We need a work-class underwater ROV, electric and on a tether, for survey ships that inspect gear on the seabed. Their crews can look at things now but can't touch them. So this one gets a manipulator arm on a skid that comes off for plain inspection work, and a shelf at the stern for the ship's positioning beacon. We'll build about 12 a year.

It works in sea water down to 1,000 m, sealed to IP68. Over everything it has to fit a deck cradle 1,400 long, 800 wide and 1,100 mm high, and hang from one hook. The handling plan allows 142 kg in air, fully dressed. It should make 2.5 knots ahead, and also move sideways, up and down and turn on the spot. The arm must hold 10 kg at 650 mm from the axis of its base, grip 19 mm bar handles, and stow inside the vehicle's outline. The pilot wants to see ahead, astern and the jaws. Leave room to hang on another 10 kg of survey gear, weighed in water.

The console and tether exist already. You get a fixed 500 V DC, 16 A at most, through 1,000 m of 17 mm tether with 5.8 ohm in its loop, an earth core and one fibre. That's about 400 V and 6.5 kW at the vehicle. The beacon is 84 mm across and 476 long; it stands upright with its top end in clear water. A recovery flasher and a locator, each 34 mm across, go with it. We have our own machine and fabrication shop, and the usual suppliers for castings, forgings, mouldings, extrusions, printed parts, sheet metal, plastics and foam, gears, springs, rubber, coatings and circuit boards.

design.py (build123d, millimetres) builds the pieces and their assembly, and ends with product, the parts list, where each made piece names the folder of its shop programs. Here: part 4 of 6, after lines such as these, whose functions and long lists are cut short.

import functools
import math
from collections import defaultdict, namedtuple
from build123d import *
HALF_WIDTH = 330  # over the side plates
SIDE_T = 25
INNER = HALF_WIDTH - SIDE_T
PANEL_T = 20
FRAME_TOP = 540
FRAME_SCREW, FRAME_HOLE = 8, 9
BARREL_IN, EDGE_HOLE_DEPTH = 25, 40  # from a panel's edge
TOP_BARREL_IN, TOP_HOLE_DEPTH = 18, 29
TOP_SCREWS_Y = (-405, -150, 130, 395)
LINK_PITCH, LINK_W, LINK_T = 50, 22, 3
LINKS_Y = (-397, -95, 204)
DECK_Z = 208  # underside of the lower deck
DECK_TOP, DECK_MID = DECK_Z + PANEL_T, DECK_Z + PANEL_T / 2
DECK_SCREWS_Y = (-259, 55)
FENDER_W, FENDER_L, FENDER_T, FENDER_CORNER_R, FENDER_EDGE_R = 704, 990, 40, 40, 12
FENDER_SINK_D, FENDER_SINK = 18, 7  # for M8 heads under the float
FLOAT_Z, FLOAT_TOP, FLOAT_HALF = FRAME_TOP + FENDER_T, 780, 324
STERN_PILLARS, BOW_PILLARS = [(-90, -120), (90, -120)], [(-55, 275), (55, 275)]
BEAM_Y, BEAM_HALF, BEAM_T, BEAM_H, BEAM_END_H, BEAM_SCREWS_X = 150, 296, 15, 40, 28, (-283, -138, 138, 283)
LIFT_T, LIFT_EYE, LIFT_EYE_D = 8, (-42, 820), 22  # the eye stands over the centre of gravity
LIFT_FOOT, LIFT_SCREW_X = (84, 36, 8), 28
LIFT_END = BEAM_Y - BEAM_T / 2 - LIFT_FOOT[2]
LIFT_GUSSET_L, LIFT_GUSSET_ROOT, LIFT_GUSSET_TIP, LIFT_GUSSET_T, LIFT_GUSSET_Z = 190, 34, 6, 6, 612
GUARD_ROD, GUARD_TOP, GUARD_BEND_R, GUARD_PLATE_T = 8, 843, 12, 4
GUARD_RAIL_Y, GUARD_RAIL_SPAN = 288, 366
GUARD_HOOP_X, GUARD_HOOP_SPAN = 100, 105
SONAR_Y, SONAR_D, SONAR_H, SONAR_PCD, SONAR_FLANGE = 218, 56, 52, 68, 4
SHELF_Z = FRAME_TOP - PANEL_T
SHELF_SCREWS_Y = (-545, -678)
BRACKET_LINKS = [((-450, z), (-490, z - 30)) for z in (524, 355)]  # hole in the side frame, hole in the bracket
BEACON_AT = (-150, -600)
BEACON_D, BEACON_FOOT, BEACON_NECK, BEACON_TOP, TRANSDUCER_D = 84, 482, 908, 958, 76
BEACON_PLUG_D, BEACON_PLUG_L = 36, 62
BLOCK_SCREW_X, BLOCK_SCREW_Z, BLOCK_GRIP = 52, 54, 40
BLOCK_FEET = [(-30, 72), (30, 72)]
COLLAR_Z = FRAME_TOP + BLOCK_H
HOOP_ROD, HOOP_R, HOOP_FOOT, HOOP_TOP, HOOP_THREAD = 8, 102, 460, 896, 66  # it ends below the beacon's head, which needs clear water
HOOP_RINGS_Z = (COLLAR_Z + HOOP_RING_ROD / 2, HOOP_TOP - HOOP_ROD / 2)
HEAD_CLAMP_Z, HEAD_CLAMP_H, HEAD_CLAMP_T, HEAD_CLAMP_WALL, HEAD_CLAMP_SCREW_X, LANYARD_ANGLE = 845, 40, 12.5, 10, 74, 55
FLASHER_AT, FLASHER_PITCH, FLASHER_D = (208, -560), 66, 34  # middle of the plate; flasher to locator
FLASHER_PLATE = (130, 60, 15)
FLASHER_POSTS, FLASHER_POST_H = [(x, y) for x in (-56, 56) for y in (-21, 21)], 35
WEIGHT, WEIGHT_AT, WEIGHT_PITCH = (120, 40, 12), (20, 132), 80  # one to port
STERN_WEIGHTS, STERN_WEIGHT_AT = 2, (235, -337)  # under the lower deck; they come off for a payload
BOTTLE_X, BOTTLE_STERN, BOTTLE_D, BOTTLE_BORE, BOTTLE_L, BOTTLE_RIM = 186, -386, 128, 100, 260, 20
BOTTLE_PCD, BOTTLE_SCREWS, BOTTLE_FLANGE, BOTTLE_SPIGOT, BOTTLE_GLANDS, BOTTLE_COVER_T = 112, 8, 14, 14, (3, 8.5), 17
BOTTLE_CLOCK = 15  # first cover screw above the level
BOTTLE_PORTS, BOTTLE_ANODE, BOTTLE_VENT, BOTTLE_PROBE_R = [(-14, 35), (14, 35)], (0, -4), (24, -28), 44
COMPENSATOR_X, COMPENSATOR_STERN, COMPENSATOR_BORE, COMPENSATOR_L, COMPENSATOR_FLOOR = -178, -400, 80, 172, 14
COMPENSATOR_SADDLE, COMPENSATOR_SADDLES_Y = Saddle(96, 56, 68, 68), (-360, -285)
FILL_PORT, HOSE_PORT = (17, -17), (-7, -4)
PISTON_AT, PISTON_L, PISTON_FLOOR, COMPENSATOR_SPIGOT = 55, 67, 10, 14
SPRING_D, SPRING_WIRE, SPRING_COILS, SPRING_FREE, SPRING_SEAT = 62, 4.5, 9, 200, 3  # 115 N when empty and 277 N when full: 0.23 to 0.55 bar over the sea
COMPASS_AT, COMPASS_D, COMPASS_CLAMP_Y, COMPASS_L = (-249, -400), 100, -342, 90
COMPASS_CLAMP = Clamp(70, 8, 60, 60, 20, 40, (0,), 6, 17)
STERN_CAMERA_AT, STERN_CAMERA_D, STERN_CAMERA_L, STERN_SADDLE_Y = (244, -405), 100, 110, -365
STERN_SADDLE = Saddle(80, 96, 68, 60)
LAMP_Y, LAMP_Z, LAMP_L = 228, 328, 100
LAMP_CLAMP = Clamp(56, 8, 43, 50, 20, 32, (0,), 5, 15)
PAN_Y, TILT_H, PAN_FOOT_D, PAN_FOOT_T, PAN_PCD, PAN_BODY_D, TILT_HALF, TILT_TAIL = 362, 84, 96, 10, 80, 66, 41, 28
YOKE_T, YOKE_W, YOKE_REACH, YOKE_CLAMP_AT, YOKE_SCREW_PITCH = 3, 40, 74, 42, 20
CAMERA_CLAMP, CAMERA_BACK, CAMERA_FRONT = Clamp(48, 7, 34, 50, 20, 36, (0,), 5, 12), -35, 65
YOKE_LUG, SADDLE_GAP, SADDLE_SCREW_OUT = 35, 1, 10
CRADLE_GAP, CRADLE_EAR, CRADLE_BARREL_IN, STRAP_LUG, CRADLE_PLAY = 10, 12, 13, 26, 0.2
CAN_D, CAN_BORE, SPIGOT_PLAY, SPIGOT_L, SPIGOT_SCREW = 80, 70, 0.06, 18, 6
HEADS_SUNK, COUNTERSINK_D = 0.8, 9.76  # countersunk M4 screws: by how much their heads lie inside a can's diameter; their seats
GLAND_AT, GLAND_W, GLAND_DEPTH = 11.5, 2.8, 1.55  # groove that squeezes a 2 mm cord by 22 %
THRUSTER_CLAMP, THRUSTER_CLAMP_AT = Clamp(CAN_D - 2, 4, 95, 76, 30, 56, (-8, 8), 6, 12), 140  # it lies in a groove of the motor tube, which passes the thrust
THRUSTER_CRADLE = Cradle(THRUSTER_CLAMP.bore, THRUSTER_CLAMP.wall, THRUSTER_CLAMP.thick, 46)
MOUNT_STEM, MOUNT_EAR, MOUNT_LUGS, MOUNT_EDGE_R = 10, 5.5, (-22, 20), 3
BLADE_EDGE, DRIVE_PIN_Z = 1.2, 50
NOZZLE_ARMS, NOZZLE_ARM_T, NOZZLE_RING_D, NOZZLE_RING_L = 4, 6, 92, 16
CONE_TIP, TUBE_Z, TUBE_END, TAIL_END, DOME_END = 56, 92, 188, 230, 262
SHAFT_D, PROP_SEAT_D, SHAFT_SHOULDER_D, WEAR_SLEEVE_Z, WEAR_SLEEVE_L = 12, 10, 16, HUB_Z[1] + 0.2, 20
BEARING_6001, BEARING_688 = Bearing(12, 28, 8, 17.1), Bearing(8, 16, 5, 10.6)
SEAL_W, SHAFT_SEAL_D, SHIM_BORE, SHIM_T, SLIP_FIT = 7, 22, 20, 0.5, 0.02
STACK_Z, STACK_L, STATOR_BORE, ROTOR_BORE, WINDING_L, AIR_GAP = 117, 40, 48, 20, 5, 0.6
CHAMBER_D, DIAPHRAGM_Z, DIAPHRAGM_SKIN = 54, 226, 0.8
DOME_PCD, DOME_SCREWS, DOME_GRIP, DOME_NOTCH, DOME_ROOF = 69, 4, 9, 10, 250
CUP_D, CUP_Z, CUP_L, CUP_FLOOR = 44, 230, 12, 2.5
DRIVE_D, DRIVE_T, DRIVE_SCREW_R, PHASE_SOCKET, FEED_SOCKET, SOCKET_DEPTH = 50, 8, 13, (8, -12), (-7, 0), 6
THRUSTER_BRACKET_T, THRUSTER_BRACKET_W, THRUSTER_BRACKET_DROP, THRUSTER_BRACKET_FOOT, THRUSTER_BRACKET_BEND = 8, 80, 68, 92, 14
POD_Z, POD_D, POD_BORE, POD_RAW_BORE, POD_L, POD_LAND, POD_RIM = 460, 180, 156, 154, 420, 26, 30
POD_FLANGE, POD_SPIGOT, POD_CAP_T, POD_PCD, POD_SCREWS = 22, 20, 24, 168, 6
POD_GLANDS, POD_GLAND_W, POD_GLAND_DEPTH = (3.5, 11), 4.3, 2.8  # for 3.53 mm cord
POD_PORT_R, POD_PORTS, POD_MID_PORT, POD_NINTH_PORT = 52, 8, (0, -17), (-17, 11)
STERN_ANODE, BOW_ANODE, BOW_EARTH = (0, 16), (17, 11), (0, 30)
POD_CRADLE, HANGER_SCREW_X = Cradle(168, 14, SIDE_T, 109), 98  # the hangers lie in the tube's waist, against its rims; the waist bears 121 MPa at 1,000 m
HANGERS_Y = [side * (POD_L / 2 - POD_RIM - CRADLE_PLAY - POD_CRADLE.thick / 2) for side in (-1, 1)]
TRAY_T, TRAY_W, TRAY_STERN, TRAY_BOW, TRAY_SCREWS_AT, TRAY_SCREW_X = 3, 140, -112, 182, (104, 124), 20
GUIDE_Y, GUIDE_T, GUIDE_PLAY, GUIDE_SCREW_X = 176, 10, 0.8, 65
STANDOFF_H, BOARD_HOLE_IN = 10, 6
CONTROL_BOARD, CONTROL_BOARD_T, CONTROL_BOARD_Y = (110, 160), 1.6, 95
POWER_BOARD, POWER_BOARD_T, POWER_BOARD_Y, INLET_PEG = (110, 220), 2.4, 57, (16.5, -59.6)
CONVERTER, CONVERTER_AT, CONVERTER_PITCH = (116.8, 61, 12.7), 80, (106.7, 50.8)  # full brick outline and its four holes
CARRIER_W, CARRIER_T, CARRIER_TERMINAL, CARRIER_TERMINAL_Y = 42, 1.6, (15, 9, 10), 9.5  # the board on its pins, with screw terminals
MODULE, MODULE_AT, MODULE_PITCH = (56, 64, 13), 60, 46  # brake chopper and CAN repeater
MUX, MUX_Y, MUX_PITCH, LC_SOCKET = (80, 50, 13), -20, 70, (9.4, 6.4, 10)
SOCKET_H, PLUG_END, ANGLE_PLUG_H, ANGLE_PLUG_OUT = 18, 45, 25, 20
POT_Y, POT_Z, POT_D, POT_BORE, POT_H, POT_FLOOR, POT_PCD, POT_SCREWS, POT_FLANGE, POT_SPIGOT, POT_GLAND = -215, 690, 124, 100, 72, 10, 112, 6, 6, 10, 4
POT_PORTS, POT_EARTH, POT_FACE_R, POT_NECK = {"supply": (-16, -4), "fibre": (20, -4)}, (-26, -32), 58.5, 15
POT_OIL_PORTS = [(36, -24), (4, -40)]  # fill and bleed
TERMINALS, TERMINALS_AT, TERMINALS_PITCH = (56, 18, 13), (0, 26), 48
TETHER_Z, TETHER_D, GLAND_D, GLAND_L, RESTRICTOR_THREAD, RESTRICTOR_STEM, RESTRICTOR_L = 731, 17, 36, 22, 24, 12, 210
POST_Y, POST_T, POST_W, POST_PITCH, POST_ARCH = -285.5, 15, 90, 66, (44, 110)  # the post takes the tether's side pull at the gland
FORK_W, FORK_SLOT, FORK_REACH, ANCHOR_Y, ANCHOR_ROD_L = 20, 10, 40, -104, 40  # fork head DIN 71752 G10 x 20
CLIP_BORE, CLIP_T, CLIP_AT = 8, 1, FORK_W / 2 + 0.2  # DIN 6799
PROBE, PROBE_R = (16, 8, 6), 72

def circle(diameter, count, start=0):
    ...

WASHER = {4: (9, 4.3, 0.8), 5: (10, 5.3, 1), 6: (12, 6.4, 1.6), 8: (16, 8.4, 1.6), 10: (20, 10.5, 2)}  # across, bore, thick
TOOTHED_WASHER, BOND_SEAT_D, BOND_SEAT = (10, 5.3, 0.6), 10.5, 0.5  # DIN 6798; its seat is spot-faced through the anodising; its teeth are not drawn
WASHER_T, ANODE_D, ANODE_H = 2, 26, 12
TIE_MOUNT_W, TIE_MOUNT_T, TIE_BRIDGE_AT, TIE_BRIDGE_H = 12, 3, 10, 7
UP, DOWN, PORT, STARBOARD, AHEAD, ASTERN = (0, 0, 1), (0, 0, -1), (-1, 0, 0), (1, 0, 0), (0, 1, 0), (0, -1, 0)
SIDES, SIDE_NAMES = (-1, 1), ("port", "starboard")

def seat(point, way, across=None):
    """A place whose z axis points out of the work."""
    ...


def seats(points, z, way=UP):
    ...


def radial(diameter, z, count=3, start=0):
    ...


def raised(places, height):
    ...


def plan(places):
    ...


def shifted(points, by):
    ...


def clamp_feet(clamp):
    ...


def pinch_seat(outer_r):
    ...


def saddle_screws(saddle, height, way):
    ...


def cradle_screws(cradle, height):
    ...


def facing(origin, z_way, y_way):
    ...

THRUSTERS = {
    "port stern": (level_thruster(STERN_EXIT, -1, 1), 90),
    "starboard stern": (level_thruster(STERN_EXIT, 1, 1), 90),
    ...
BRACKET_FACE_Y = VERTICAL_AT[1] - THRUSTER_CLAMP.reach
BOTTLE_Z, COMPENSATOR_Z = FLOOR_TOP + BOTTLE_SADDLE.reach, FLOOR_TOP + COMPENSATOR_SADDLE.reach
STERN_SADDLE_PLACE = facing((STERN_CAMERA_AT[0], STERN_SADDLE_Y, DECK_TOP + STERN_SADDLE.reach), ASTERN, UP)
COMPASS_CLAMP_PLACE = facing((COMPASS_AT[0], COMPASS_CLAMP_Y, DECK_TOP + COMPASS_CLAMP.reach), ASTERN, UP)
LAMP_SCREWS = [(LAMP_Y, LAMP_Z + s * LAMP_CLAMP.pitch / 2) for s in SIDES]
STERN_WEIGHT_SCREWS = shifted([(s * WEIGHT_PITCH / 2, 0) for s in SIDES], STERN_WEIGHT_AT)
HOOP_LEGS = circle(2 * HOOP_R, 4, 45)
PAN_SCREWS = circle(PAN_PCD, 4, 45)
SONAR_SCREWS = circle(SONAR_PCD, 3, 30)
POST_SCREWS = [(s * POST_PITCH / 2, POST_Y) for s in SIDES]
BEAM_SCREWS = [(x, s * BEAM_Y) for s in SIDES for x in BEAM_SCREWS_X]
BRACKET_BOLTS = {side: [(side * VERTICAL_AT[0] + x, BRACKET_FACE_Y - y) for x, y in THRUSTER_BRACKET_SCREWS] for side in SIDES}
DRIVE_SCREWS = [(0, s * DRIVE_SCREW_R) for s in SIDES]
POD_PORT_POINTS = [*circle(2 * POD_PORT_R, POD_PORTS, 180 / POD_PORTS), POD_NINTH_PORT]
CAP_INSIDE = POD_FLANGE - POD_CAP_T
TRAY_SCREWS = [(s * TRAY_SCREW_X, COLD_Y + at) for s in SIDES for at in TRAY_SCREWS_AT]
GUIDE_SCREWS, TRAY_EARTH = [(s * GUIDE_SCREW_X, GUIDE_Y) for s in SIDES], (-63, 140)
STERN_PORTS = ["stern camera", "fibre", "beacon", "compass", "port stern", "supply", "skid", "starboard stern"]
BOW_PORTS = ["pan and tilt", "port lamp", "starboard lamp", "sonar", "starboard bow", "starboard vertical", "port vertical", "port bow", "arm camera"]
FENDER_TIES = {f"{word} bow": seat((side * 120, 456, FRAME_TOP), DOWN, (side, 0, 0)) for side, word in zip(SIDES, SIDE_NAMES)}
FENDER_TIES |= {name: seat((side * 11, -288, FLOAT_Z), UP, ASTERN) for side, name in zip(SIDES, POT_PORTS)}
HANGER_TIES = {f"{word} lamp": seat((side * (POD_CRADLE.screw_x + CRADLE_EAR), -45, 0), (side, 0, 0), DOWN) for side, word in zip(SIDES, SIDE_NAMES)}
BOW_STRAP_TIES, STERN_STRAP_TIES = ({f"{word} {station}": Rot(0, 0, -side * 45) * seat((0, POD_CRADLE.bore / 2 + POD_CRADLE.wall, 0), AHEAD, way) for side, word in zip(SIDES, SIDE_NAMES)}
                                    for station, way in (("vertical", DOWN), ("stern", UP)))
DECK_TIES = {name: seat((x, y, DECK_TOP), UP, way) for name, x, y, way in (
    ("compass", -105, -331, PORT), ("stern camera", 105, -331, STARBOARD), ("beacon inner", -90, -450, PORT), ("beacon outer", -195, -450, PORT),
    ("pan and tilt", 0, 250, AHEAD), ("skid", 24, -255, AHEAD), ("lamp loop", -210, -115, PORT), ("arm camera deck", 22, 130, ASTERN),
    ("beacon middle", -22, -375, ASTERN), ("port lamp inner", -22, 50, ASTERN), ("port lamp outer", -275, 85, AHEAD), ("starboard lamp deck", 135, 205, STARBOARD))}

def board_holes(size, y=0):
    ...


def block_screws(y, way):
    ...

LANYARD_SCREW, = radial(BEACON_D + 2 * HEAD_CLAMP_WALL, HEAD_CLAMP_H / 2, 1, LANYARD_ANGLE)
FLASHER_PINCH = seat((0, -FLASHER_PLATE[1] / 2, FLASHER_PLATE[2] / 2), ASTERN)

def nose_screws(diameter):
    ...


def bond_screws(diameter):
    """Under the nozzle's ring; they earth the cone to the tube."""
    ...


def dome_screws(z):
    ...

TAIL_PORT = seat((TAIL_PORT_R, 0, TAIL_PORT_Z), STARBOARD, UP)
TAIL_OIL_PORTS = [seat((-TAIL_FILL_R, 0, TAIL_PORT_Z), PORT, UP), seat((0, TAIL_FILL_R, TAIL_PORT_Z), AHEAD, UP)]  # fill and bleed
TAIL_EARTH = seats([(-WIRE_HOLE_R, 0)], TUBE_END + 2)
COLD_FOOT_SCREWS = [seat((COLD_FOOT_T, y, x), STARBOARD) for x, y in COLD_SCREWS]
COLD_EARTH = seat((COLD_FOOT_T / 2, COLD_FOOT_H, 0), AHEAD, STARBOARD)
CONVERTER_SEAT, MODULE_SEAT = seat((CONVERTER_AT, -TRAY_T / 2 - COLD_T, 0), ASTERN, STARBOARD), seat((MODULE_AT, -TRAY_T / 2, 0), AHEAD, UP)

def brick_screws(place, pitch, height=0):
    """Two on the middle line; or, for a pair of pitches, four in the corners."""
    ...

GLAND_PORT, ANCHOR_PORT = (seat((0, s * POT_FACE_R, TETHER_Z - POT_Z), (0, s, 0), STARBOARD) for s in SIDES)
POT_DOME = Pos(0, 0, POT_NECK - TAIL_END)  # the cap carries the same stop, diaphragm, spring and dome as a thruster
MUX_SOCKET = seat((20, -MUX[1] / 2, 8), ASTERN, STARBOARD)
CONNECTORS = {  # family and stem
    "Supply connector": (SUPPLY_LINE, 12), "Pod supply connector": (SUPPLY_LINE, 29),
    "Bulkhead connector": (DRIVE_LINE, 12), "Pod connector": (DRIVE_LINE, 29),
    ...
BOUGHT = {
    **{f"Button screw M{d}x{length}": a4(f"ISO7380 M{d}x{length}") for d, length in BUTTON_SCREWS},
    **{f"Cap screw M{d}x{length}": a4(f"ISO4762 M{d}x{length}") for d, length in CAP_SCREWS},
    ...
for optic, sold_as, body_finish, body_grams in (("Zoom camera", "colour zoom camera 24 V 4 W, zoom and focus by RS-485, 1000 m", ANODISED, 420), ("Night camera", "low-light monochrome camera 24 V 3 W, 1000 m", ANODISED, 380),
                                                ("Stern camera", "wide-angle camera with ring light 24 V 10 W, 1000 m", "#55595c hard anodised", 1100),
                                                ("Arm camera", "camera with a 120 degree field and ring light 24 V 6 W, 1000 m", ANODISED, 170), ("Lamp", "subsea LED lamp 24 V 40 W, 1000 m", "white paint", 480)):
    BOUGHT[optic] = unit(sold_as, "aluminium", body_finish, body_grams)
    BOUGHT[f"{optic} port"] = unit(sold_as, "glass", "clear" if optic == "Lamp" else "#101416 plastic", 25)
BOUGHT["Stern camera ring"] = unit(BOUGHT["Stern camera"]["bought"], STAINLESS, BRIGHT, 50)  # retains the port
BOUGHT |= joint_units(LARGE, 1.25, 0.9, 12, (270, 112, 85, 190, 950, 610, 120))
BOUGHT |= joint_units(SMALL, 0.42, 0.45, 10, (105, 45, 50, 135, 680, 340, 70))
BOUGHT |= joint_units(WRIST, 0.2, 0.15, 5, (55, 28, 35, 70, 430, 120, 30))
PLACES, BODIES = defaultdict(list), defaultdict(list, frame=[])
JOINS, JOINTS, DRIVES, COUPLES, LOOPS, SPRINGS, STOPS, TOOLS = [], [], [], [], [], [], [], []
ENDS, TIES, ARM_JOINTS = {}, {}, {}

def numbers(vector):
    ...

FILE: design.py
class Group:
    """Pieces that are put together in one frame, with the steps that do it."""

    def __init__(self, name, frame=Location(), body="frame", steps=None):
        self.name, self.frame, self.body, self.steps = name, frame, body, steps or []

    def point(self, at):
        return numbers((self.frame * Pos(*at)).position)

    def way(self, along, place=Location()):
        return numbers((self.frame * place * Pos(*along)).position - (self.frame * place).position)

    def copy(self, piece, place, body=None):
        PLACES[piece].append(self.frame * place)
        name = f"{piece}-{len(PLACES[piece])}"
        BODIES[body or self.body].append(name)
        return name

    def step(self, names, way, travel):
        self.steps.append({"put": names, "from": self.way(way), "travel": travel} if self.steps else {"put": names})
        return names

    def put(self, piece, place=Location(), way=UP, travel=60, body=None, join=None):
        name, = self.step([self.copy(piece, place, body)], way, travel)
        if join:
            JOINS.append([name, *join])
        return name

    def put_unit(self, parts, place, way, travel):
        """The parts (piece, body) of one bought unit."""
        return self.step([self.copy(piece, place, body) for piece, body in parts], way, travel)

    def fit(self, piece, places, travel=None, body=None, then=()):
        """Screws, nuts and fittings: each comes down its own axis, after any moves that bring it there."""
        travel = travel or int(piece.rpartition("x")[2]) + 2
        by_way, names = defaultdict(list), []
        for place in places:
            names.append(self.copy(piece, place, body))
            by_way[tuple(self.way(UP, place))].append(names[-1])
        for way, same in by_way.items():
            moves = {"path": [numbers(Vector(way) * travel), *map(self.way, then)]} if then else {"from": list(way), "travel": travel}
            self.steps.append({"put": same, **moves})
        return names

    def bolt(self, piece, places, travel=None, then=()):
        """Screws and nuts that bear on plastic or lead, or whose tips must stay inside a thin plate, each on a washer."""
        size = FRAME_SCREW if "nut" in piece else int(piece.rpartition("M")[2].partition("x")[0])
        self.fit(f"Washer M{size}", places, travel or 10, then=then)
        self.fit(piece, raised(places, WASHER[size][2]), travel, then=then)

    def bond(self, piece, places):
        """M5 screws of a cap, each on a toothed washer and a bare seat, which earth cap and tube to each other."""
        self.fit("Toothed washer", raised(places, -BOND_SEAT), 10)
        self.fit(piece, raised(places, TOOTHED_WASHER[2] - BOND_SEAT))

    def take(self, group, way=UP, travel=100, path=None):
        moves = {"path": [self.way(move) for move in path]} if path else {"from": self.way(way), "travel": travel}
        first = not self.steps
        self.steps += [{"group": group.name, "steps": group.steps}, {"put": [f"@{group.name}"], **({} if first else moves)}]

    def end(self, name, on, at, out, by="lead", row=None, place=Location(), **more):
        """Names a place where wires end."""
        ENDS[name] = {"on": on, "by": by, "at": self.point((place * Pos(*at)).position), "out": self.way(out, place), **more}
        if row:
            ENDS[name] |= {"row": self.way(row, place), "pitch": more.get("pitch", 1.6)}

    def socket(self, name, place, piece):
        connector, = self.fit(piece, [place], 35)
        self.end(f"{name} inside", connector, (0, 0, -CONNECTORS[piece][1]), DOWN, place=place)
        return connector

    def plug(self, name, connector, place, turn=None):
        """A straight plug, or an angled one whose lead leaves at that turn."""
        family, _ = CONNECTORS[connector.rpartition("-")[0]]
        piece, at, out = (family.plug, (0, 0, PLUG_END), UP) if turn is None else (family.angle_plug, (ANGLE_PLUG_OUT, 0, ANGLE_PLUG_H), STARBOARD)
        place = place * Rot(0, 0, turn or 0)
        plug, = self.fit(piece, [place], 14)
        self.end(name, connector, at, out, "mould", place=place, drawn=plug)

    def earth(self, name, on, place, size, out=STARBOARD):
        """A ring terminal under a screw of its own, whose thread is bare metal."""
        if size in WASHER:
            self.bolt(f"Button screw M{size}x8", [place])
        else:
            self.fit(f"Button screw M{size}x6", [place])
        self.end(f"{name} earth", on, (0, 0, 0), out, f"ring M{size}", place=place)
        ENDS[f"{name} earth"]["row"] = self.way(UP, place)

    def tie_mounts(self, ties, frame=Location(), screw_length=12, washers=False):
        places = [frame * place for place in ties.values()]
        TIES.update({name: (mount, self.frame * place) for name, mount, place in zip(ties, self.fit("Tie mount", places, 10), places)})
        (self.bolt if washers else self.fit)(f"Button screw M4x{screw_length}", raised(places, TIE_MOUNT_T))

    def hinge(self, name, on, moves, at=(0, 0, 0), axis=UP, **more):
        JOINTS.append({"name": name, "type": "hinge", "on": on, "moves": moves, "at": self.point(at), "axis": self.way(axis), **more})

    def pinch(self, clamp, sizes, place, held):
        JOINS.append([clamp, held, "clamp"])
        self.fit("Button screw M6x35", [place * pinch_seat(sizes.bore / 2 + sizes.wall)])


def at_z(z):
    return Pos(0, 0, z)


def gland_z(shoulder, way, gland=GLAND_AT):
    return at_z(shoulder + way * (gland + GLAND_W / 2))


def fit_dome(group, place=Location()):
    """A sprung rolling diaphragm under a vented dome."""
    group.put("Diaphragm stop", place, UP, 20)
    group.put("Diaphragm", place * at_z(DIAPHRAGM_Z), UP, 20)
    group.put("Diaphragm cup", place * at_z(CUP_Z), UP, 20)
    group.put("Diaphragm spring", place * at_z(CUP_Z + CUP_FLOOR), UP, 20)
    group.put("Thruster dome", place, UP, 35)
    group.fit("Cap screw M4x16", [place * screw for screw in dome_screws(TAIL_END + DOME_GRIP)], 42)


def fit_oil_ports(group, fill, bleed):
    """Oil is pumped in by the check valve, with the bleed port uppermost, until no air comes. Then that is plugged,
    and more oil lifts the cup until a depth gauge in the dome's vent finds it as drawn."""
    group.fit("Oil valve", [fill], 15)  # the oil is not drawn
    group.fit("Oil plug", [bleed], 15)


def build_thruster(name):
    clamp_frame, roll = THRUSTERS[name]
    frame, spinning = clamp_frame * Rot(0, 0, roll), f"{name} propeller"

    rotor = Group(f"{name} rotor", frame, spinning)
    shaft = rotor.put("Thruster shaft")
    magnets = rotor.put("Thruster rotor", at_z(STACK_Z), UP, 70, join=(shaft, "glue"))
    bearings = [rotor.put_unit([("Shaft bearing inner", spinning), ("Shaft bearing outer", "frame")], at_z(z), way, 100)
                for z, way in ((TUBE_Z + BEARING_6001.width, DOWN), (TUBE_Z, DOWN), (TUBE_END - SPIGOT_L, UP))]
    JOINS.extend([inner, shaft, "press"] for inner, _ in bearings)
    rotor.put("Wear sleeve", at_z(WEAR_SLEEVE_Z), DOWN, 60, join=(shaft, "glue"))  # the seals' track goes on after the bearings

    motor = Group(f"{name} motor", frame)
    can = motor.put("Motor tube")
    stator = motor.put("Thruster stator", at_z(STACK_Z), UP, 80, join=(can, "glue"))
    motor.end(f"{name} winding", stator, (STATOR_BORE / 2 + 2.5, 0, STACK_Z + STACK_L + WINDING_L), (-0.6, 0, 0.8), row=AHEAD)

    tail = Group(f"{name} tail", frame)
    tail.put("Tail housing")
    tail.put("Can O ring", gland_z(TUBE_END, -1), DOWN, 10)
    tail.put("Shim ring", at_z(TUBE_END - SPIGOT_L + BEARING_6001.width), DOWN, 15)
    post, = tail.fit("Standoff", TAIL_EARTH, 55)
    drive, drive_top = tail.put("Thruster drive", at_z(TUBE_END + 2)), TUBE_END + 2 + DRIVE_T
    tail.fit("Cap screw M3x12", seats(DRIVE_SCREWS, drive_top), 50)
    tail.end(f"{name} drive out", drive, (*PHASE_SOCKET, drive_top), UP, "Micro-Fit 1x4", AHEAD, pitch=3, fitted_in_place=True, keyed="one row; the feed has two")
    tail.end(f"{name} drive in", drive, (*FEED_SOCKET, drive_top), UP, "Micro-Fit 2x2", AHEAD, pitch=3, keyed="two rows")

    thruster = Group(f"{name} thruster", frame)
    cone = thruster.put("Output cone")
    thruster.put("Can O ring", gland_z(TUBE_Z, 1), UP, 10)
    for lip in (UP, DOWN):  # back to back, packed with grease: one lip faces the oil and one the sea
        thruster.put("Propeller shaft seal", seat((0, 0, CONE_TIP + 1 + SEAL_W), lip), DOWN, 20, join=(cone, "press"))
    thruster.take(rotor)
    thruster.put("Drive pin", seat((-12, 0, DRIVE_PIN_Z), STARBOARD), STARBOARD, 22, spinning, (shaft, "press"))
    thruster.take(motor)
    thruster.fit("Countersunk screw M4x12", bond_screws(CAN_D - HEADS_SUNK))
    thruster.take(tail, UP, 30)
    thruster.fit("Countersunk screw M4x12", radial(CAN_D - HEADS_SUNK, TUBE_END - SPIGOT_SCREW, start=60))
    connector = thruster.socket(name, TAIL_PORT, "Bulkhead connector")
    thruster.earth(name, post, *raised(TAIL_EARTH, STANDOFF_H), 3, (0.6, 0.8, 0))
    fit_dome(thruster)
    fit_oil_ports(thruster, *TAIL_OIL_PORTS)
    thruster.put("Nozzle", way=DOWN, travel=100)
    thruster.fit("Button screw M4x20", nose_screws(NOZZLE_RING_D))
    thruster.put("Propeller", way=DOWN, body=spinning)
    thruster.put("Spinner", way=DOWN, body=spinning)
    thruster.fit("Cap screw M5x20", [seat((0, 0, 6), DOWN)], 35, spinning)
    thruster.plug(name, connector, TAIL_PORT)

    thruster.hinge(name, "frame", spinning, (0, 0, TUBE_Z))
    DRIVES.append({"joint": name, "by": [stator, magnets], "rated": 2.8, "peak": 4.5, "speed": 16800, "brake": False})  # 250 N of thrust at 2800 rpm
    return thruster


ANGLED_PORTS = {"pan and tilt": -35, "port lamp": 5, "starboard lamp": 175, "starboard vertical": 215, "port vertical": -35, "arm camera": 200}  # the way that their leads leave
POD_CONNECTORS = {"supply": "Pod supply connector", "fibre": "Pod fibre connector", **dict.fromkeys([*THRUSTERS, "skid"], "Pod connector")}
POD_ENDS = {side: facing((0, side * POD_L / 2, POD_Z), (0, side, 0), UP) for side in SIDES}


def fit_cold_plate(cap, name, face_z, converter, module):
    """A cold plate on a cap's inner face, with a converter under it and a module on top. Gives the module and its place."""
    place = facing((0, 0, face_z), STARBOARD, AHEAD)
    sink = Group(f"{name} cold plate", cap.frame * place)
    plate = sink.put("Cold plate")
    _, carrier = sink.step([sink.copy(converter, CONVERTER_SEAT), sink.copy(f"{converter} carrier", CONVERTER_SEAT * at_z(CONVERTER[2]))], ASTERN, 60)
    top = sink.put(module, MODULE_SEAT, AHEAD)
    sink.fit("Cap screw M3x20", brick_screws(CONVERTER_SEAT, CONVERTER_PITCH, CONVERTER[2]) + brick_screws(MODULE_SEAT, MODULE_PITCH, MODULE[2]))
    for role, side in zip(("in", "out"), SIDES):
        mouth = (0, side * (CARRIER_TERMINAL_Y + CARRIER_TERMINAL[1] / 2), CONVERTER[2] + CARRIER_T + 4)
        sink.end(f"{name} converter {role}", carrier, mouth, (0, side, 0), "ferrule", STARBOARD, CONVERTER_SEAT, pitch=7.5)
    sink.earth(name, plate, COLD_EARTH, 4)
    cap.take(sink, DOWN, 40)
    cap.fit("Cap screw M5x20", [place * screw for screw in COLD_FOOT_SCREWS])
    return top, place * MODULE_SEAT * at_z(MODULE[2])


def fit_leak_probe(cap, name, plate, radius, z):
    bilge = seat((0, -radius, z), DOWN, STARBOARD)
    probe = cap.put("Leak probe", bilge, DOWN, join=(plate, "glue"))
    cap.end(name, probe, (0, 0, PROBE[2]), UP, row=STARBOARD, place=bilge)


def build_pod_cap(piece, side, ports, anode):
    cap = Group("stern cap" if side < 0 else "bow cap", POD_ENDS[side])
    plate = cap.put(piece)
    for at in POD_GLANDS:
        cap.put("Pod O ring", at_z(-at - POD_GLAND_W / 2), DOWN, 20)
    sockets = [(f"pod {port}", cap.socket(f"pod {port}", place, POD_CONNECTORS.get(port, "Instrument connector")), cap.frame * place, ANGLED_PORTS.get(port))
               for port, place in zip(ports, seats(POD_PORT_POINTS, POD_FLANGE))]
    fitting, = cap.fit("Vent plug" if side < 0 else "Depth sensor", seats([POD_MID_PORT], POD_FLANGE), 30)
    if side > 0:
        cap.end("depth sensor", fitting, (*POD_MID_PORT, POD_FLANGE - 25), DOWN)
        cap.earth("bow cap", plate, seat((*BOW_EARTH, CAP_INSIDE), DOWN, STARBOARD), 5)
    else:
        fit_leak_probe(cap, "leak probe", plate, PROBE_R, -POD_SPIGOT)
    cap.put("Anode", Pos(*anode, POD_FLANGE))
    cap.fit("Button screw M6x20", seats([anode], POD_FLANGE + ANODE_H))
    return cap, sockets


def build_pod():
    tray = Group("tray", Pos(0, 0, POD_Z))
    sheet = tray.put("Pod tray")
    tray.put("Tray guide", facing((0, GUIDE_Y, 0), ASTERN, UP), DOWN)
    tray.fit("Button screw M4x12", seats(GUIDE_SCREWS, TRAY_T / 2))
    tray.earth("tray", sheet, seat((*TRAY_EARTH, TRAY_T / 2), UP, ASTERN), 4)
    multiplexer = tray.put("Multiplexer", Pos(0, MUX_Y, TRAY_T / 2))
    tray.fit("Cap screw M3x16", brick_screws(Pos(0, MUX_Y, TRAY_T / 2), MUX_PITCH, MUX[2]))
    for flip, way, board, size, thick, y in ((Rot(0, 180, 0), DOWN, "Power board", POWER_BOARD, POWER_BOARD_T, POWER_BOARD_Y),
                                             (Location(), UP, "Control board", CONTROL_BOARD, CONTROL_BOARD_T, CONTROL_BOARD_Y)):
        feet = [flip * place for place in seats(board_holes(size, y), TRAY_T / 2)]
        tray.fit("Standoff", feet, 20)
        tray.put(board, flip * Pos(0, y, TRAY_T / 2 + STANDOFF_H), way)
        tray.fit("Button screw M3x6", raised(feet, STANDOFF_H + thick))
    tray.end("multiplexer", multiplexer, (0, MUX_Y - 10, TRAY_T / 2 + MUX[2]), UP, "JST PH 12", STARBOARD, pitch=2)
    # The bulkhead's fibre ends in an LC plug, which passes the port's 14.5 core and is plugged in once the bulkhead is screwed home
    tray.end("multiplexer fibre", multiplexer, (0, 0, 0), UP, "LC", AHEAD, Pos(0, MUX_Y, TRAY_T / 2) * MUX_SOCKET)

    stern, stern_sockets = build_pod_cap("Pod cap", -1, STERN_PORTS, STERN_ANODE)
    chopper, lid = fit_cold_plate(stern, "pod", CAP_INSIDE, "Pod converter", "Brake chopper")
    stern.end("chopper", chopper, (-15, -20, 0), UP, "ferrule", STARBOARD, lid, pitch=7.5)
    stern.take(tray, AHEAD, 90)
    Group("tray screws", tray.frame, steps=stern.steps).fit("Button screw M4x12", seats(TRAY_SCREWS, TRAY_T / 2))
    bow, bow_sockets = build_pod_cap("Pod bow cap", 1, BOW_PORTS, BOW_ANODE)

    pod = Group("pod")
    pod.put("Pod tube", facing((0, 0, POD_Z), AHEAD, UP))
    for side, cap, travel in ((-1, stern, POD_L + 20), (1, bow, 45)):
        pod.take(cap, (0, side, 0), travel)
        pod.bond("Button screw M5x35", [POD_ENDS[side] * place for place in seats(circle(POD_PCD, POD_SCREWS), POD_FLANGE)])
    for socket in stern_sockets + bow_sockets:
        pod.plug(*socket)
    return pod


HANGERS = [facing((0, y, POD_Z), AHEAD, DOWN) for y in HANGERS_Y]


def build_cradle(name, piece, cradle, place):
    block = Group(name, place)
    block.put(piece)
    block.fit("Barrel nut", [seat((x, y, 0), UP, AHEAD) for x, y in plan(cradle_screws(cradle, -CRADLE_GAP - CRADLE_BARREL_IN))], 30)
    return block


def build_lift_frame():
    lift = Group("lift point")
    plate = lift.put("Lift plate", Plane.YZ.offset(-LIFT_T / 2).location)
    faces = [seat((0, side * (BEAM_Y - BEAM_T / 2), FLOAT_Z + BEAM_H / 2), (0, side, 0), STARBOARD) for side in SIDES]
    feet = lift.fit("Lift foot", raised(faces, -LIFT_FOOT[2]), 20)
    JOINS.extend([foot, plate, "weld"] for foot in feet)  # TIG, fillet all round
    for end, foot in zip(SIDES, feet):
        along = Vector(0, LIFT_EYE[0] - end * LIFT_END, LIFT_EYE[1] - LIFT_GUSSET_Z).normalized()
        root_y = end * (LIFT_END - LIFT_GUSSET_T / 2 * along.Z)
        for side in SIDES:
            place = seat((side * LIFT_T / 2, root_y, LIFT_GUSSET_Z), along.cross(Vector(side, 0, 0)), along)
            gusset = lift.put("Lift gusset", place, (side, 0, 0))
            JOINS.extend([gusset, other, "weld"] for other in (plate, foot))
    for side, face in zip(SIDES, faces):
        lift.put("Lift beam", facing((0, side * BEAM_Y, FLOAT_Z), ASTERN, UP), (0, side, 0))
        lift.bolt("Button screw M8x30", [face * Pos(s * LIFT_SCREW_X, 0, BEAM_T) for s in SIDES])
    return lift


def build_top():
    """The fender deck with the lift frame, the cradles and the thrusters. Each thruster comes off by its strap's two screws."""
    top = Group("top")
    top.put("Fender deck", at_z(FRAME_TOP))
    top.tie_mounts(FENDER_TIES)
    for name, (frame, _) in THRUSTERS.items():
        place = frame * at_z(THRUSTER_CLAMP_AT)
        feet = [place * foot for foot in clamp_feet(THRUSTER_CLAMP)]
        mount = Group(f"{name} mount")
        mount.put("Thruster clamp", place)
        if "vertical" in name:
            corner, t = Pos(frame.position.X, BRACKET_FACE_Y, FRAME_TOP), THRUSTER_BRACKET_T
            angle = Group(f"{name} bracket", corner)
            bracket = angle.put("Thruster bracket")
            angle.put("Bracket gusset", seat((0, -t, -t), STARBOARD, ASTERN), DOWN, join=(bracket, "weld"))  # TIG, before anodising
            mount.take(angle, ASTERN)
            mount.bolt("Button screw M6x20", raised(feet, t))
            top.take(mount, DOWN)
            bolts = BRACKET_BOLTS[math.copysign(1, frame.position.X)]
            top.bolt("Button screw M8x60", seats(bolts, FLOAT_Z - FENDER_SINK), 70)
            top.bolt("Lock nut", seats(bolts, FRAME_TOP - t, DOWN), 25)
        else:
            top.take(mount, DOWN)
            top.bolt("Button screw M6x35", raised(feet, FENDER_T / 2), 65)
    for word, place, ties in zip(("stern", "bow"), HANGERS, ({}, HANGER_TIES)):
        hanger = build_cradle(f"{word} hanger", "Pod hanger", POD_CRADLE, place)
        hanger.tie_mounts(ties)
        top.take(hanger, DOWN, 120)
    top.bolt("Button screw M8x60", seats([(s * HANGER_SCREW_X, y) for s in SIDES for y in HANGERS_Y], FLOAT_Z - FENDER_SINK), 70)
    top.take(build_lift_frame())
    top.fit("Large washer", seats(BEAM_SCREWS, FRAME_TOP, DOWN), 10)
    top.fit("Button screw M8x60", seats(BEAM_SCREWS, FRAME_TOP - WASHER_T, DOWN))
    for at in STERN_PILLARS + BOW_PILLARS:
        top.put("Float pillar", Pos(*at, FLOAT_Z), UP, 300)
        top.bolt("Button screw M10x60", seats([at], FRAME_TOP, DOWN))
    for name, (frame, _) in sorted(THRUSTERS.items(), key=lambda item: "vertical" not in item[0]):
        cradle = Group(name, frame * at_z(THRUSTER_CLAMP_AT), steps=top.steps)
        outboard = frame.position.dot(frame.x_axis.direction)
        cradle.take(build_thruster(name), path=[(0, 4, 0), (0, 0, -300)] if "vertical" in name else [(0, 200, 0)])
        cradle.put("Thruster strap", way=AHEAD, join=(f"Motor tube-{len(PLACES['Motor tube'])}", "clamp"))
        cradle.fit("Cap screw M6x40", cradle_screws(THRUSTER_CRADLE, MOUNT_LUGS[1]), 70, then=[(outboard, 0, 0)] if "vertical" in name else ())
    return top

def fit_pod(vehicle):
    """The pod comes in from astern, under the thrusters, and rises into its hangers; it leaves the same way for service."""
    vehicle.take(build_pod(), path=[(0, 0, -128), (0, -1050, 0)])
    for word, place, ties in zip(("bow", "stern"), HANGERS[::-1], (BOW_STRAP_TIES, STERN_STRAP_TIES)):
        strap = Group(f"{word} strap", place)
        strap.put("Pod strap")
        strap.tie_mounts(ties)
        vehicle.take(strap, path=[(0, 0, -120), (0, -950, 0)])
        vehicle.bolt("Button screw M8x60", [place * screw for screw in cradle_screws(POD_CRADLE, STRAP_LUG)])


def fit_saddles(group, name, saddle, places, load):
    """Saddles screwed up from under a panel; then their load; then the yokes."""
    for place in places:
        group.put(f"{name} saddle", place)
        group.bolt("Button screw M6x35", [place * foot for foot in saddle_screws(saddle, -saddle.reach - PANEL_T, ASTERN)])
    held = load()
    for place in places:
        group.put(f"{name} yoke", place, UP, 80, join=(held, "clamp"))
        group.fit("Button screw M6x50", [place * head for head in saddle_screws(saddle, SADDLE_GAP + YOKE_LUG, AHEAD)])


def fit_barrels(group, ys, z):
    group.fit("Barrel nut", seats([(s * (INNER - BARREL_IN), y) for s in SIDES for y in ys], z), 25)


def fit_optic(group, name, place, way, travel):
    parts = [(name, 0), (f"{name} port", -8), (f"{name} ring", 0)]
    return group.step([group.copy(piece, place * at_z(z)) for piece, z in parts if piece in BOUGHT], way, travel)[0]


def build_camera_head():
    yoke = Group("camera yoke", Pos(0, PAN_Y, DECK_TOP + TILT_H), "cameras")
    across = facing((0, 0, 0), STARBOARD, AHEAD)
    yoke.put("Camera yoke", facing((0, 0, 0), STARBOARD, UP))
    out = TILT_HALF + YOKE_T + CAMERA_CLAMP.reach
    places = [facing((side * out, 0, YOKE_CLAMP_AT), (0, side, 0), (side, 0, 0)) for side in SIDES]
    clamps = []
    for side, place in zip(SIDES, places):
        clamps.append(yoke.put("Camera clamp", place, (side, 0, 0)))
        yoke.fit("Button screw M5x14", raised([place * foot for foot in clamp_feet(CAMERA_CLAMP)], YOKE_T))

    head = Group("camera head", yoke.frame, "cameras")
    foot, body, shaft = head.step([head.copy("Pan foot", at_z(-TILT_H), "frame"), head.copy("Pan body", at_z(-TILT_H), "pan body"), head.copy("Tilt shaft", across)], UP, 0)
    head.take(yoke)
    head.fit("Button screw M5x8", [seat((side * (TILT_HALF + YOKE_T), 0, s * YOKE_SCREW_PITCH / 2), (side, 0, 0)) for side in SIDES for s in SIDES])
    for side, name, clamp, place in zip(SIDES, ("Night camera", "Zoom camera"), clamps, places):
        camera = fit_optic(head, name, facing((side * out, CAMERA_FRONT, YOKE_CLAMP_AT), AHEAD, UP), AHEAD, 110)
        head.pinch(clamp, CAMERA_CLAMP, place, camera)
        head.end(name, camera, (side * out, CAMERA_BACK, YOKE_CLAMP_AT), ASTERN)
        head.end(f"{name} outlet", shaft, (side * (TILT_HALF - 3), -TILT_TAIL, 0), ASTERN, "mould")
    head.end("pan and tilt", foot, (0, -30, 17 - TILT_H), ASTERN)
    head.hinge("pan", "frame", "pan body", (0, 0, -TILT_H / 2), range=[-180, 180])
    head.hinge("tilt", "pan body", "cameras", axis=STARBOARD, range=[-90, 90])
    DRIVES.append({"joint": "pan", "by": [foot, body], "rated": 6, "peak": 10, "speed": 35, "brake": True})  # no brakes here: the worms lock
    DRIVES.append({"joint": "tilt", "by": [body, shaft], "rated": 6, "peak": 10, "speed": 12, "brake": True})
    return head


def build_lower_deck():
    deck = Group("lower deck")
    deck.put("Lower deck", at_z(DECK_Z))
    fit_barrels(deck, LINKS_Y + DECK_SCREWS_Y, DECK_MID)
    deck.tie_mounts(DECK_TIES)
    for layer in range(STERN_WEIGHTS):
        deck.fit("Trim weight", seats([STERN_WEIGHT_AT], DECK_Z - layer * WEIGHT[2], DOWN), 30)
    deck.bolt("Button screw M8x60", seats(STERN_WEIGHT_SCREWS, DECK_TOP))
    deck.bolt("Lock nut", seats(STERN_WEIGHT_SCREWS, DECK_Z - STERN_WEIGHTS * WEIGHT[2], DOWN), 20)
    camera_place = facing((*STERN_CAMERA_AT, DECK_TOP + STERN_SADDLE.reach), ASTERN, UP)
    fit_saddles(deck, "Stern camera", STERN_SADDLE, [STERN_SADDLE_PLACE], lambda: fit_optic(deck, "Stern camera", camera_place, UP, 80))
    deck.end("stern camera", "Stern camera-1", (0, -15, -STERN_CAMERA_L), DOWN, place=camera_place)
    clamp = deck.put("Compass clamp", COMPASS_CLAMP_PLACE)
    deck.bolt("Button screw M6x35", raised([COMPASS_CLAMP_PLACE * foot for foot in clamp_feet(COMPASS_CLAMP)], PANEL_T))
    compass_place = facing((*COMPASS_AT, DECK_TOP + COMPASS_CLAMP.reach), AHEAD, UP)
    compass = deck.put("Compass", compass_place, ASTERN, 100)
    deck.pinch(clamp, COMPASS_CLAMP, COMPASS_CLAMP_PLACE, compass)
    deck.end("compass", compass, (0, 0, COMPASS_L), UP, place=compass_place)
    deck.take(build_camera_head())
    deck.bolt("Button screw M6x30", seats(shifted(PAN_SCREWS, (0, PAN_Y)), DECK_Z, DOWN))
    return deck


def side_place(side):
    return Plane.YZ.offset(INNER if side > 0 else -HALF_WIDTH).location


def outside(side, points, above=0):
    return [seat((side * (HALF_WIDTH + above), y, z), (side, 0, 0), AHEAD) for y, z in points]


def inside(side, points, above=0):
    return [seat((side * (INNER - above), y, z), (-side, 0, 0), AHEAD) for y, z in points]


def link_place(side, first, second):
    return seat((side * HALF_WIDTH, *first), (side, 0, 0), (0, second[0] - first[0], second[1] - first[1]))


def build_tether_pot():
    pot = Group("tether pot", Pos(0, POT_Y, POT_Z))
    box = pot.put("Tether pot")
    boot, = pot.fit("Bend restrictor", [GLAND_PORT], 30)
    pot.end("tether", boot, (0, 0, RESTRICTOR_L), UP, "mould", place=GLAND_PORT)
    pot.end("tether cores", boot, (0, -3, -RESTRICTOR_STEM), DOWN, place=GLAND_PORT)
    pot.end("tether fibre", boot, (0, 8, -RESTRICTOR_STEM), (0.8, 0, -0.6), "weld", place=GLAND_PORT)  # fusion spliced outside the pot; the slack is coiled in it
    sockets = [(name, pot.socket(name, place, piece), place) for name, place, piece in zip(POT_PORTS, seats(POT_PORTS.values(), 0, DOWN), ("Supply connector", "Fibre connector"))]
    floor = Pos(*TERMINALS_AT, POT_FLOOR)
    block = pot.put("Terminal block", floor, UP, 70)
    pot.fit("Cap screw M3x16", brick_screws(floor, TERMINALS_PITCH, TERMINALS[2]), 70)
    for name, x, y in (("terminals in", 5, 5), ("terminals out", 5, -5), ("terminals earth", -15, -5)):
        pot.end(name, block, (x, y, TERMINALS[2]), UP, "ferrule", PORT, floor, pitch=10)
    pot.earth("pot", box, seat((*POT_EARTH, POT_FLOOR), UP, AHEAD), 3, (0.8, 0.6, 0))
    cap = Group("tether pot cap", pot.frame * at_z(POT_H))
    cap.put("Tether pot cap")
    cap.put("Bottle O ring", gland_z(0, -1, POT_GLAND), DOWN, 10)
    fit_dome(cap, POT_DOME)
    pot.take(cap, UP, 30)
    pot.bond("Button screw M5x16", seats(circle(POT_PCD, POT_SCREWS), POT_H + POT_FLANGE))
    fit_oil_ports(pot, *seats(POT_OIL_PORTS, 0, DOWN))
    pot.put("Tether post", facing((0, POST_Y - POT_Y, TETHER_Z - POT_Z), ASTERN, UP), ASTERN, RESTRICTOR_L + 10)  # strung on the tether beforehand
    pot.fit("Anchor rod", raised([ANCHOR_PORT], ANCHOR_ROD_L - 10), 20)  # set in thread sealant
    pot.fit("Anchor nut", [ANCHOR_PORT], ANCHOR_ROD_L)
    pot.fit("Anchor fork", raised([ANCHOR_PORT], ANCHOR_Y - FORK_REACH - POT_Y - POT_FACE_R), 25)
    for socket in sockets:
        pot.plug(*socket)
    return pot


def build_guard():
    guard = Group("sonar guard", at_z(FLOAT_TOP))
    plate = guard.put("Guard plate")
    for side in SIDES:
        guard.put("Guard hoop", Pos(side * GUARD_HOOP_X, SONAR_Y, 0) * Rot(0, 0, 90), join=(plate, "weld"))  # TIG
    guard.put("Guard rail", Pos(0, GUARD_RAIL_Y, 0), join=(plate, "weld"))
    sonar = guard.put("Sonar", Pos(0, SONAR_Y, GUARD_PLATE_T), UP, 80)
    guard.bolt("Button screw M4x8", seats(shifted(SONAR_SCREWS, (0, SONAR_Y)), GUARD_PLATE_T + SONAR_FLANGE))
    guard.end("sonar", sonar, (0, SONAR_Y + SONAR_D / 2, GUARD_PLATE_T + 16), AHEAD)
    return guard


def build_shelf():
    beacon_frame = Pos(*BEACON_AT, 0)
    hoop = Group("hoop", beacon_frame)
    low_z, top_z = HOOP_RINGS_Z
    top_ring = hoop.put("Hoop ring", at_z(top_z))
    legs = [hoop.put("Hoop leg", seat((0, 0, 0), UP, (x, y, 0)), (x / HOOP_R, y / HOOP_R, 0), 20, join=(top_ring, "weld")) for x, y in HOOP_LEGS]  # TIG, in a jig
    low_ring = hoop.put("Hoop ring", at_z(low_z), DOWN, low_z - HOOP_FOOT + 10)
    JOINS.extend([low_ring, leg, "weld"] for leg in legs)

    floated = Group("beacon", beacon_frame)
    beacon, _ = floated.put_unit([("Beacon", None), ("Beacon ring", None)], Location(), UP, 0)
    floated.put("Beacon collar", at_z(COLLAR_Z), DOWN, 400)

    shelf = Group("shelf")
    shelf.put("Shelf", at_z(SHELF_Z))
    fit_barrels(shelf, SHELF_SCREWS_Y, SHELF_Z + PANEL_T / 2)
    for side in SIDES:
        shelf.put("Stern bracket", side_place(side), (side, 0, 0))
        shelf.bolt("Button screw M8x60", outside(side, [(y, SHELF_Z + PANEL_T / 2) for y in SHELF_SCREWS_Y]))
    shelf.put("Beacon block", beacon_frame * at_z(FRAME_TOP))
    shelf.bolt("Button screw M8x40", seats(shifted(BLOCK_FEET, BEACON_AT), SHELF_Z, DOWN))
    shelf.take(floated, UP, 220)
    cap_place = beacon_frame * at_z(FRAME_TOP) * Rot(0, 0, 180)
    shelf.put("Beacon block cap", cap_place, ASTERN, 140, join=(beacon, "clamp"))
    shelf.fit("Large washer", [cap_place * place for place in block_screws(BLOCK_GRIP, AHEAD)], 65)
    shelf.fit("Button screw M8x60", [cap_place * place for place in block_screws(BLOCK_GRIP + WASHER_T, AHEAD)], 125)
    shelf.take(hoop, UP, 520)
    shelf.bolt("Lock nut", seats(shifted(HOOP_LEGS, BEACON_AT), SHELF_Z, DOWN), 70)
    halves = [beacon_frame * at_z(HEAD_CLAMP_Z) * Rot(0, 0, angle) for angle in (45, 225)]
    for place in halves:
        half = shelf.copy("Head clamp", place)
        shelf.steps.append({"put": [half], "path": [shelf.way((0, 44, 0), place), shelf.way((240, 0, 0), place)]})
        JOINS.append([half, beacon, "clamp"])
    shelf.fit("Button screw M6x25", [place * seat((HEAD_CLAMP_SCREW_X, HEAD_CLAMP_T, HEAD_CLAMP_H / 2), AHEAD) for place in halves])
    shelf.bolt("Button screw M6x10", [place * LANYARD_SCREW for place in halves])
    plug = shelf.put("Beacon plug", beacon_frame * at_z(BEACON_FOOT - 5), DOWN, 30)
    shelf.end("beacon", beacon, (*BEACON_AT, BEACON_FOOT - 5 - BEACON_PLUG_L), DOWN, "mould", drawn=plug)

    stand = Pos(*FLASHER_AT, FRAME_TOP)
    shelf.fit("Flasher post", [stand * place for place in seats(FLASHER_POSTS, 0)], 20)
    plate = shelf.put("Flasher plate", stand * at_z(FLASHER_POST_H))
    shelf.bolt("Cap screw M5x70", [stand * place for place in seats(FLASHER_POSTS, FLASHER_POST_H + FLASHER_PLATE[2])])
    flasher, _ = shelf.put_unit([("Flasher", None), ("Flasher lens", None)], stand * Pos(-FLASHER_PITCH / 2, 0, 0), UP, 70)
    locator, _ = shelf.put_unit([("Locator", None), ("Locator cap", None)], stand * Pos(FLASHER_PITCH / 2, 0, 0), UP, 230)
    JOINS.extend([plate, held, "clamp"] for held in (flasher, locator))
    shelf.bolt("Button screw M6x60", [stand * at_z(FLASHER_POST_H) * FLASHER_PINCH])
    return shelf


def build_vehicle():
    vehicle = Group("vehicle")
    vehicle.take(build_top())
    for side, name in zip(SIDES, SIDE_NAMES):
        frame = Group(f"{name} side")
        frame.put("Side frame", side_place(side))
        frame.fit("Barrel nut", [seat((side * (INNER + SIDE_T / 2), y, FRAME_TOP - TOP_BARREL_IN), (side, 0, 0), UP) for y in TOP_SCREWS_Y], 30)
        lamp_x = side * (INNER - LAMP_CLAMP.reach)
        place = facing((lamp_x, LAMP_Y, LAMP_Z), (0, side, 0), (-side, 0, 0))
        clamp = frame.put("Lamp clamp", place, (-side, 0, 0))
        frame.bolt("Button screw M5x40", outside(side, LAMP_SCREWS))
        lamp = fit_optic(frame, "Lamp", facing((lamp_x, LAMP_Y + 62, LAMP_Z), AHEAD, UP), AHEAD, 100)
        frame.pinch(clamp, LAMP_CLAMP, place, lamp)
        frame.end(f"{name} lamp", lamp, (lamp_x, LAMP_Y + 62 - LAMP_L, LAMP_Z), ASTERN)
        vehicle.take(frame, (side, 0, 0), 140)
        vehicle.bolt("Button screw M8x60", seats([(side * (INNER + SIDE_T / 2), y) for y in TOP_SCREWS_Y], FLOAT_Z - FENDER_SINK), 70)
        if side < 0:
            vehicle.take(build_lower_deck(), DOWN, 200)
        vehicle.bolt("Button screw M8x60", outside(side, [(y, DECK_MID) for y in DECK_SCREWS_Y]))
    vehicle.put("Float", travel=300)
    vehicle.fit("Float washer", seats(STERN_PILLARS, FLOAT_TOP), 10)
    vehicle.fit("Eye bolt", seats(STERN_PILLARS, FLOAT_TOP + WASHER_T), 25)
    vehicle.take(build_guard())
    vehicle.fit("Button screw M10x20", seats(BOW_PILLARS, FLOAT_TOP + GUARD_PLATE_T))
    vehicle.take(build_tether_pot(), UP, 280)
    pin, = vehicle.fit("Anchor pin", [seat((0, ANCHOR_Y, TETHER_Z), STARBOARD)], 26, then=[(0, 0, 130)])
    vehicle.put("Anchor clip", seat((-CLIP_AT, ANCHOR_Y, TETHER_Z), PORT, DOWN), UP, 130, join=(pin, "snap"))
    vehicle.fit("Large washer", seats(POST_SCREWS, FRAME_TOP, DOWN), 10, then=[(0, -250, 0)])
    vehicle.fit("Button screw M8x60", seats(POST_SCREWS, FRAME_TOP - WASHER_T, DOWN), then=[(0, -250, 0)])
    vehicle.take(build_shelf(), ASTERN)
    for side in SIDES:
        holes = [hole for pair in BRACKET_LINKS for hole in pair]
        vehicle.fit("Link plate", [link_place(side, *pair) for pair in BRACKET_LINKS], 30)
        vehicle.fit("Button screw M8x40", outside(side, holes, LINK_T))
        vehicle.bolt("Lock nut", inside(side, holes[::2]), 30, then=[(0, 0, -20), (0, -400, 0)])
        vehicle.bolt("Lock nut", inside(side, holes[1::2]), 30, then=[(0, -400, 0)])
    fit_pod(vehicle)
    return vehicle


def build_bottle():
    bottle = Group("bottle", facing((BOTTLE_X, BOTTLE_STERN, BOTTLE_Z), AHEAD, UP))
    bottle.put("Bottle tube")
    cover, head = Group("bottle cover", bottle.frame * Rot(0, 180, 0)), Group("bottle head", bottle.frame * at_z(BOTTLE_L))
    cover.put("Bottle cover")
    plate = head.put("Bottle head")
    for end in (cover, head):
        for at in BOTTLE_GLANDS:
            end.put("Bottle O ring", gland_z(0, -1, at), DOWN, 15)
    sockets = [(name, head.socket(name, place, piece), at_z(BOTTLE_L) * place)
               for name, place, piece in zip(("skid", "arm feed"), seats(BOTTLE_PORTS, BOTTLE_FLANGE), ("Pod connector", "Bottle connector"))]
    head.fit("Vent plug", seats([BOTTLE_VENT], BOTTLE_FLANGE), 30)
    head.put("Anode", Pos(*BOTTLE_ANODE, BOTTLE_FLANGE))
    head.fit("Button screw M6x20", seats([BOTTLE_ANODE], BOTTLE_FLANGE + ANODE_H))
    fit_leak_probe(head, "bottle probe", plate, BOTTLE_PROBE_R, -BOTTLE_SPIGOT)
    repeater, lid = fit_cold_plate(head, "bottle", -BOTTLE_SPIGOT, "Arm converter", "CAN repeater")
    for name, at, socket in (("repeater in", (-14, -5, 0), "JST XH 3"), ("repeater out", (14, -5, 0), "JST XH 4"), ("repeater probe", (0, -25, 0), "JST XH 2")):
        head.end(name, repeater, at, UP, socket, STARBOARD, lid, pitch=2.5, fitted_in_place=True)
    for end, way, travel, flip in ((cover, DOWN, 30, Rot(0, 180, 0)), (head, UP, 160, at_z(BOTTLE_L))):
        bottle.take(end, way, travel)
        bottle.bond("Button screw M5x25", [flip * place for place in seats(circle(BOTTLE_PCD, BOTTLE_SCREWS, BOTTLE_CLOCK), BOTTLE_FLANGE)])
    for socket in sockets:
        bottle.plug(*socket)
    return bottle


def build_compensator():
    compensator = Group("compensator", facing((COMPENSATOR_X, COMPENSATOR_STERN, COMPENSATOR_Z), AHEAD, UP))
    body = compensator.put("Compensator body")
    piston = Group("piston", compensator.frame * at_z(PISTON_AT), "piston")
    skirt = piston.put("Compensator piston")
    piston.put("Piston O ring", gland_z(0, 1), DOWN, 20)
    compensator.take(piston, UP, 110)
    spring = compensator.put("Compensator spring", at_z(PISTON_AT + PISTON_FLOOR), UP, 100)
    cap = compensator.put("Compensator cap", at_z(COMPENSATOR_L))
    empty, full = COMPENSATOR_FLOOR - PISTON_AT, COMPENSATOR_L - COMPENSATOR_SPIGOT - PISTON_L - PISTON_AT
    JOINTS.append({"name": "oil level", "type": "slide", "on": "frame", "moves": "piston", "at": piston.point((0, 0, 0)), "axis": piston.way(UP), "range": [empty, full], "holds_by": "load"})
    STOPS.extend({"joint": "oil level", "at": at, "between": [skirt, stop]} for at, stop in ((empty, body), (full, cap)))
    SPRINGS.append({"copy": spring, "from": ["frame", compensator.point((0, 0, COMPENSATOR_L - SPRING_SEAT))], "to": ["piston", piston.point((0, 0, PISTON_FLOOR))]})
    compensator.fit("Button screw M4x16", radial(COMPENSATOR_SADDLE.bore, COMPENSATOR_L - SPIGOT_SCREW, start=90))
    elbow_place = seat((*HOSE_PORT, 0), DOWN, PORT)
    elbow, = compensator.fit("Hose elbow", [elbow_place], 20)
    compensator.fit("Fill valve", seats([FILL_PORT], 0, DOWN), 35)
    compensator.end("compensator", elbow, (18, 0, 13), STARBOARD, "fitting", place=elbow_place)
    return compensator


# Rated and peak N m, and degrees a second. At 70 % efficiency the motors give 140, 47 and 14; the lift's reducer bears 108.
# Slew and wrist are held lower by their drives' current limits. In air, weight and payload ask 84 of the lift and 36 of the elbow, and tilt the slew's bearing with 115.
JOINT_RATINGS = {"slew": (40, 60, 15), "lift": (108, 176, 15), "elbow": (47, 92, 15), "wrist": (8, 16, 60)}
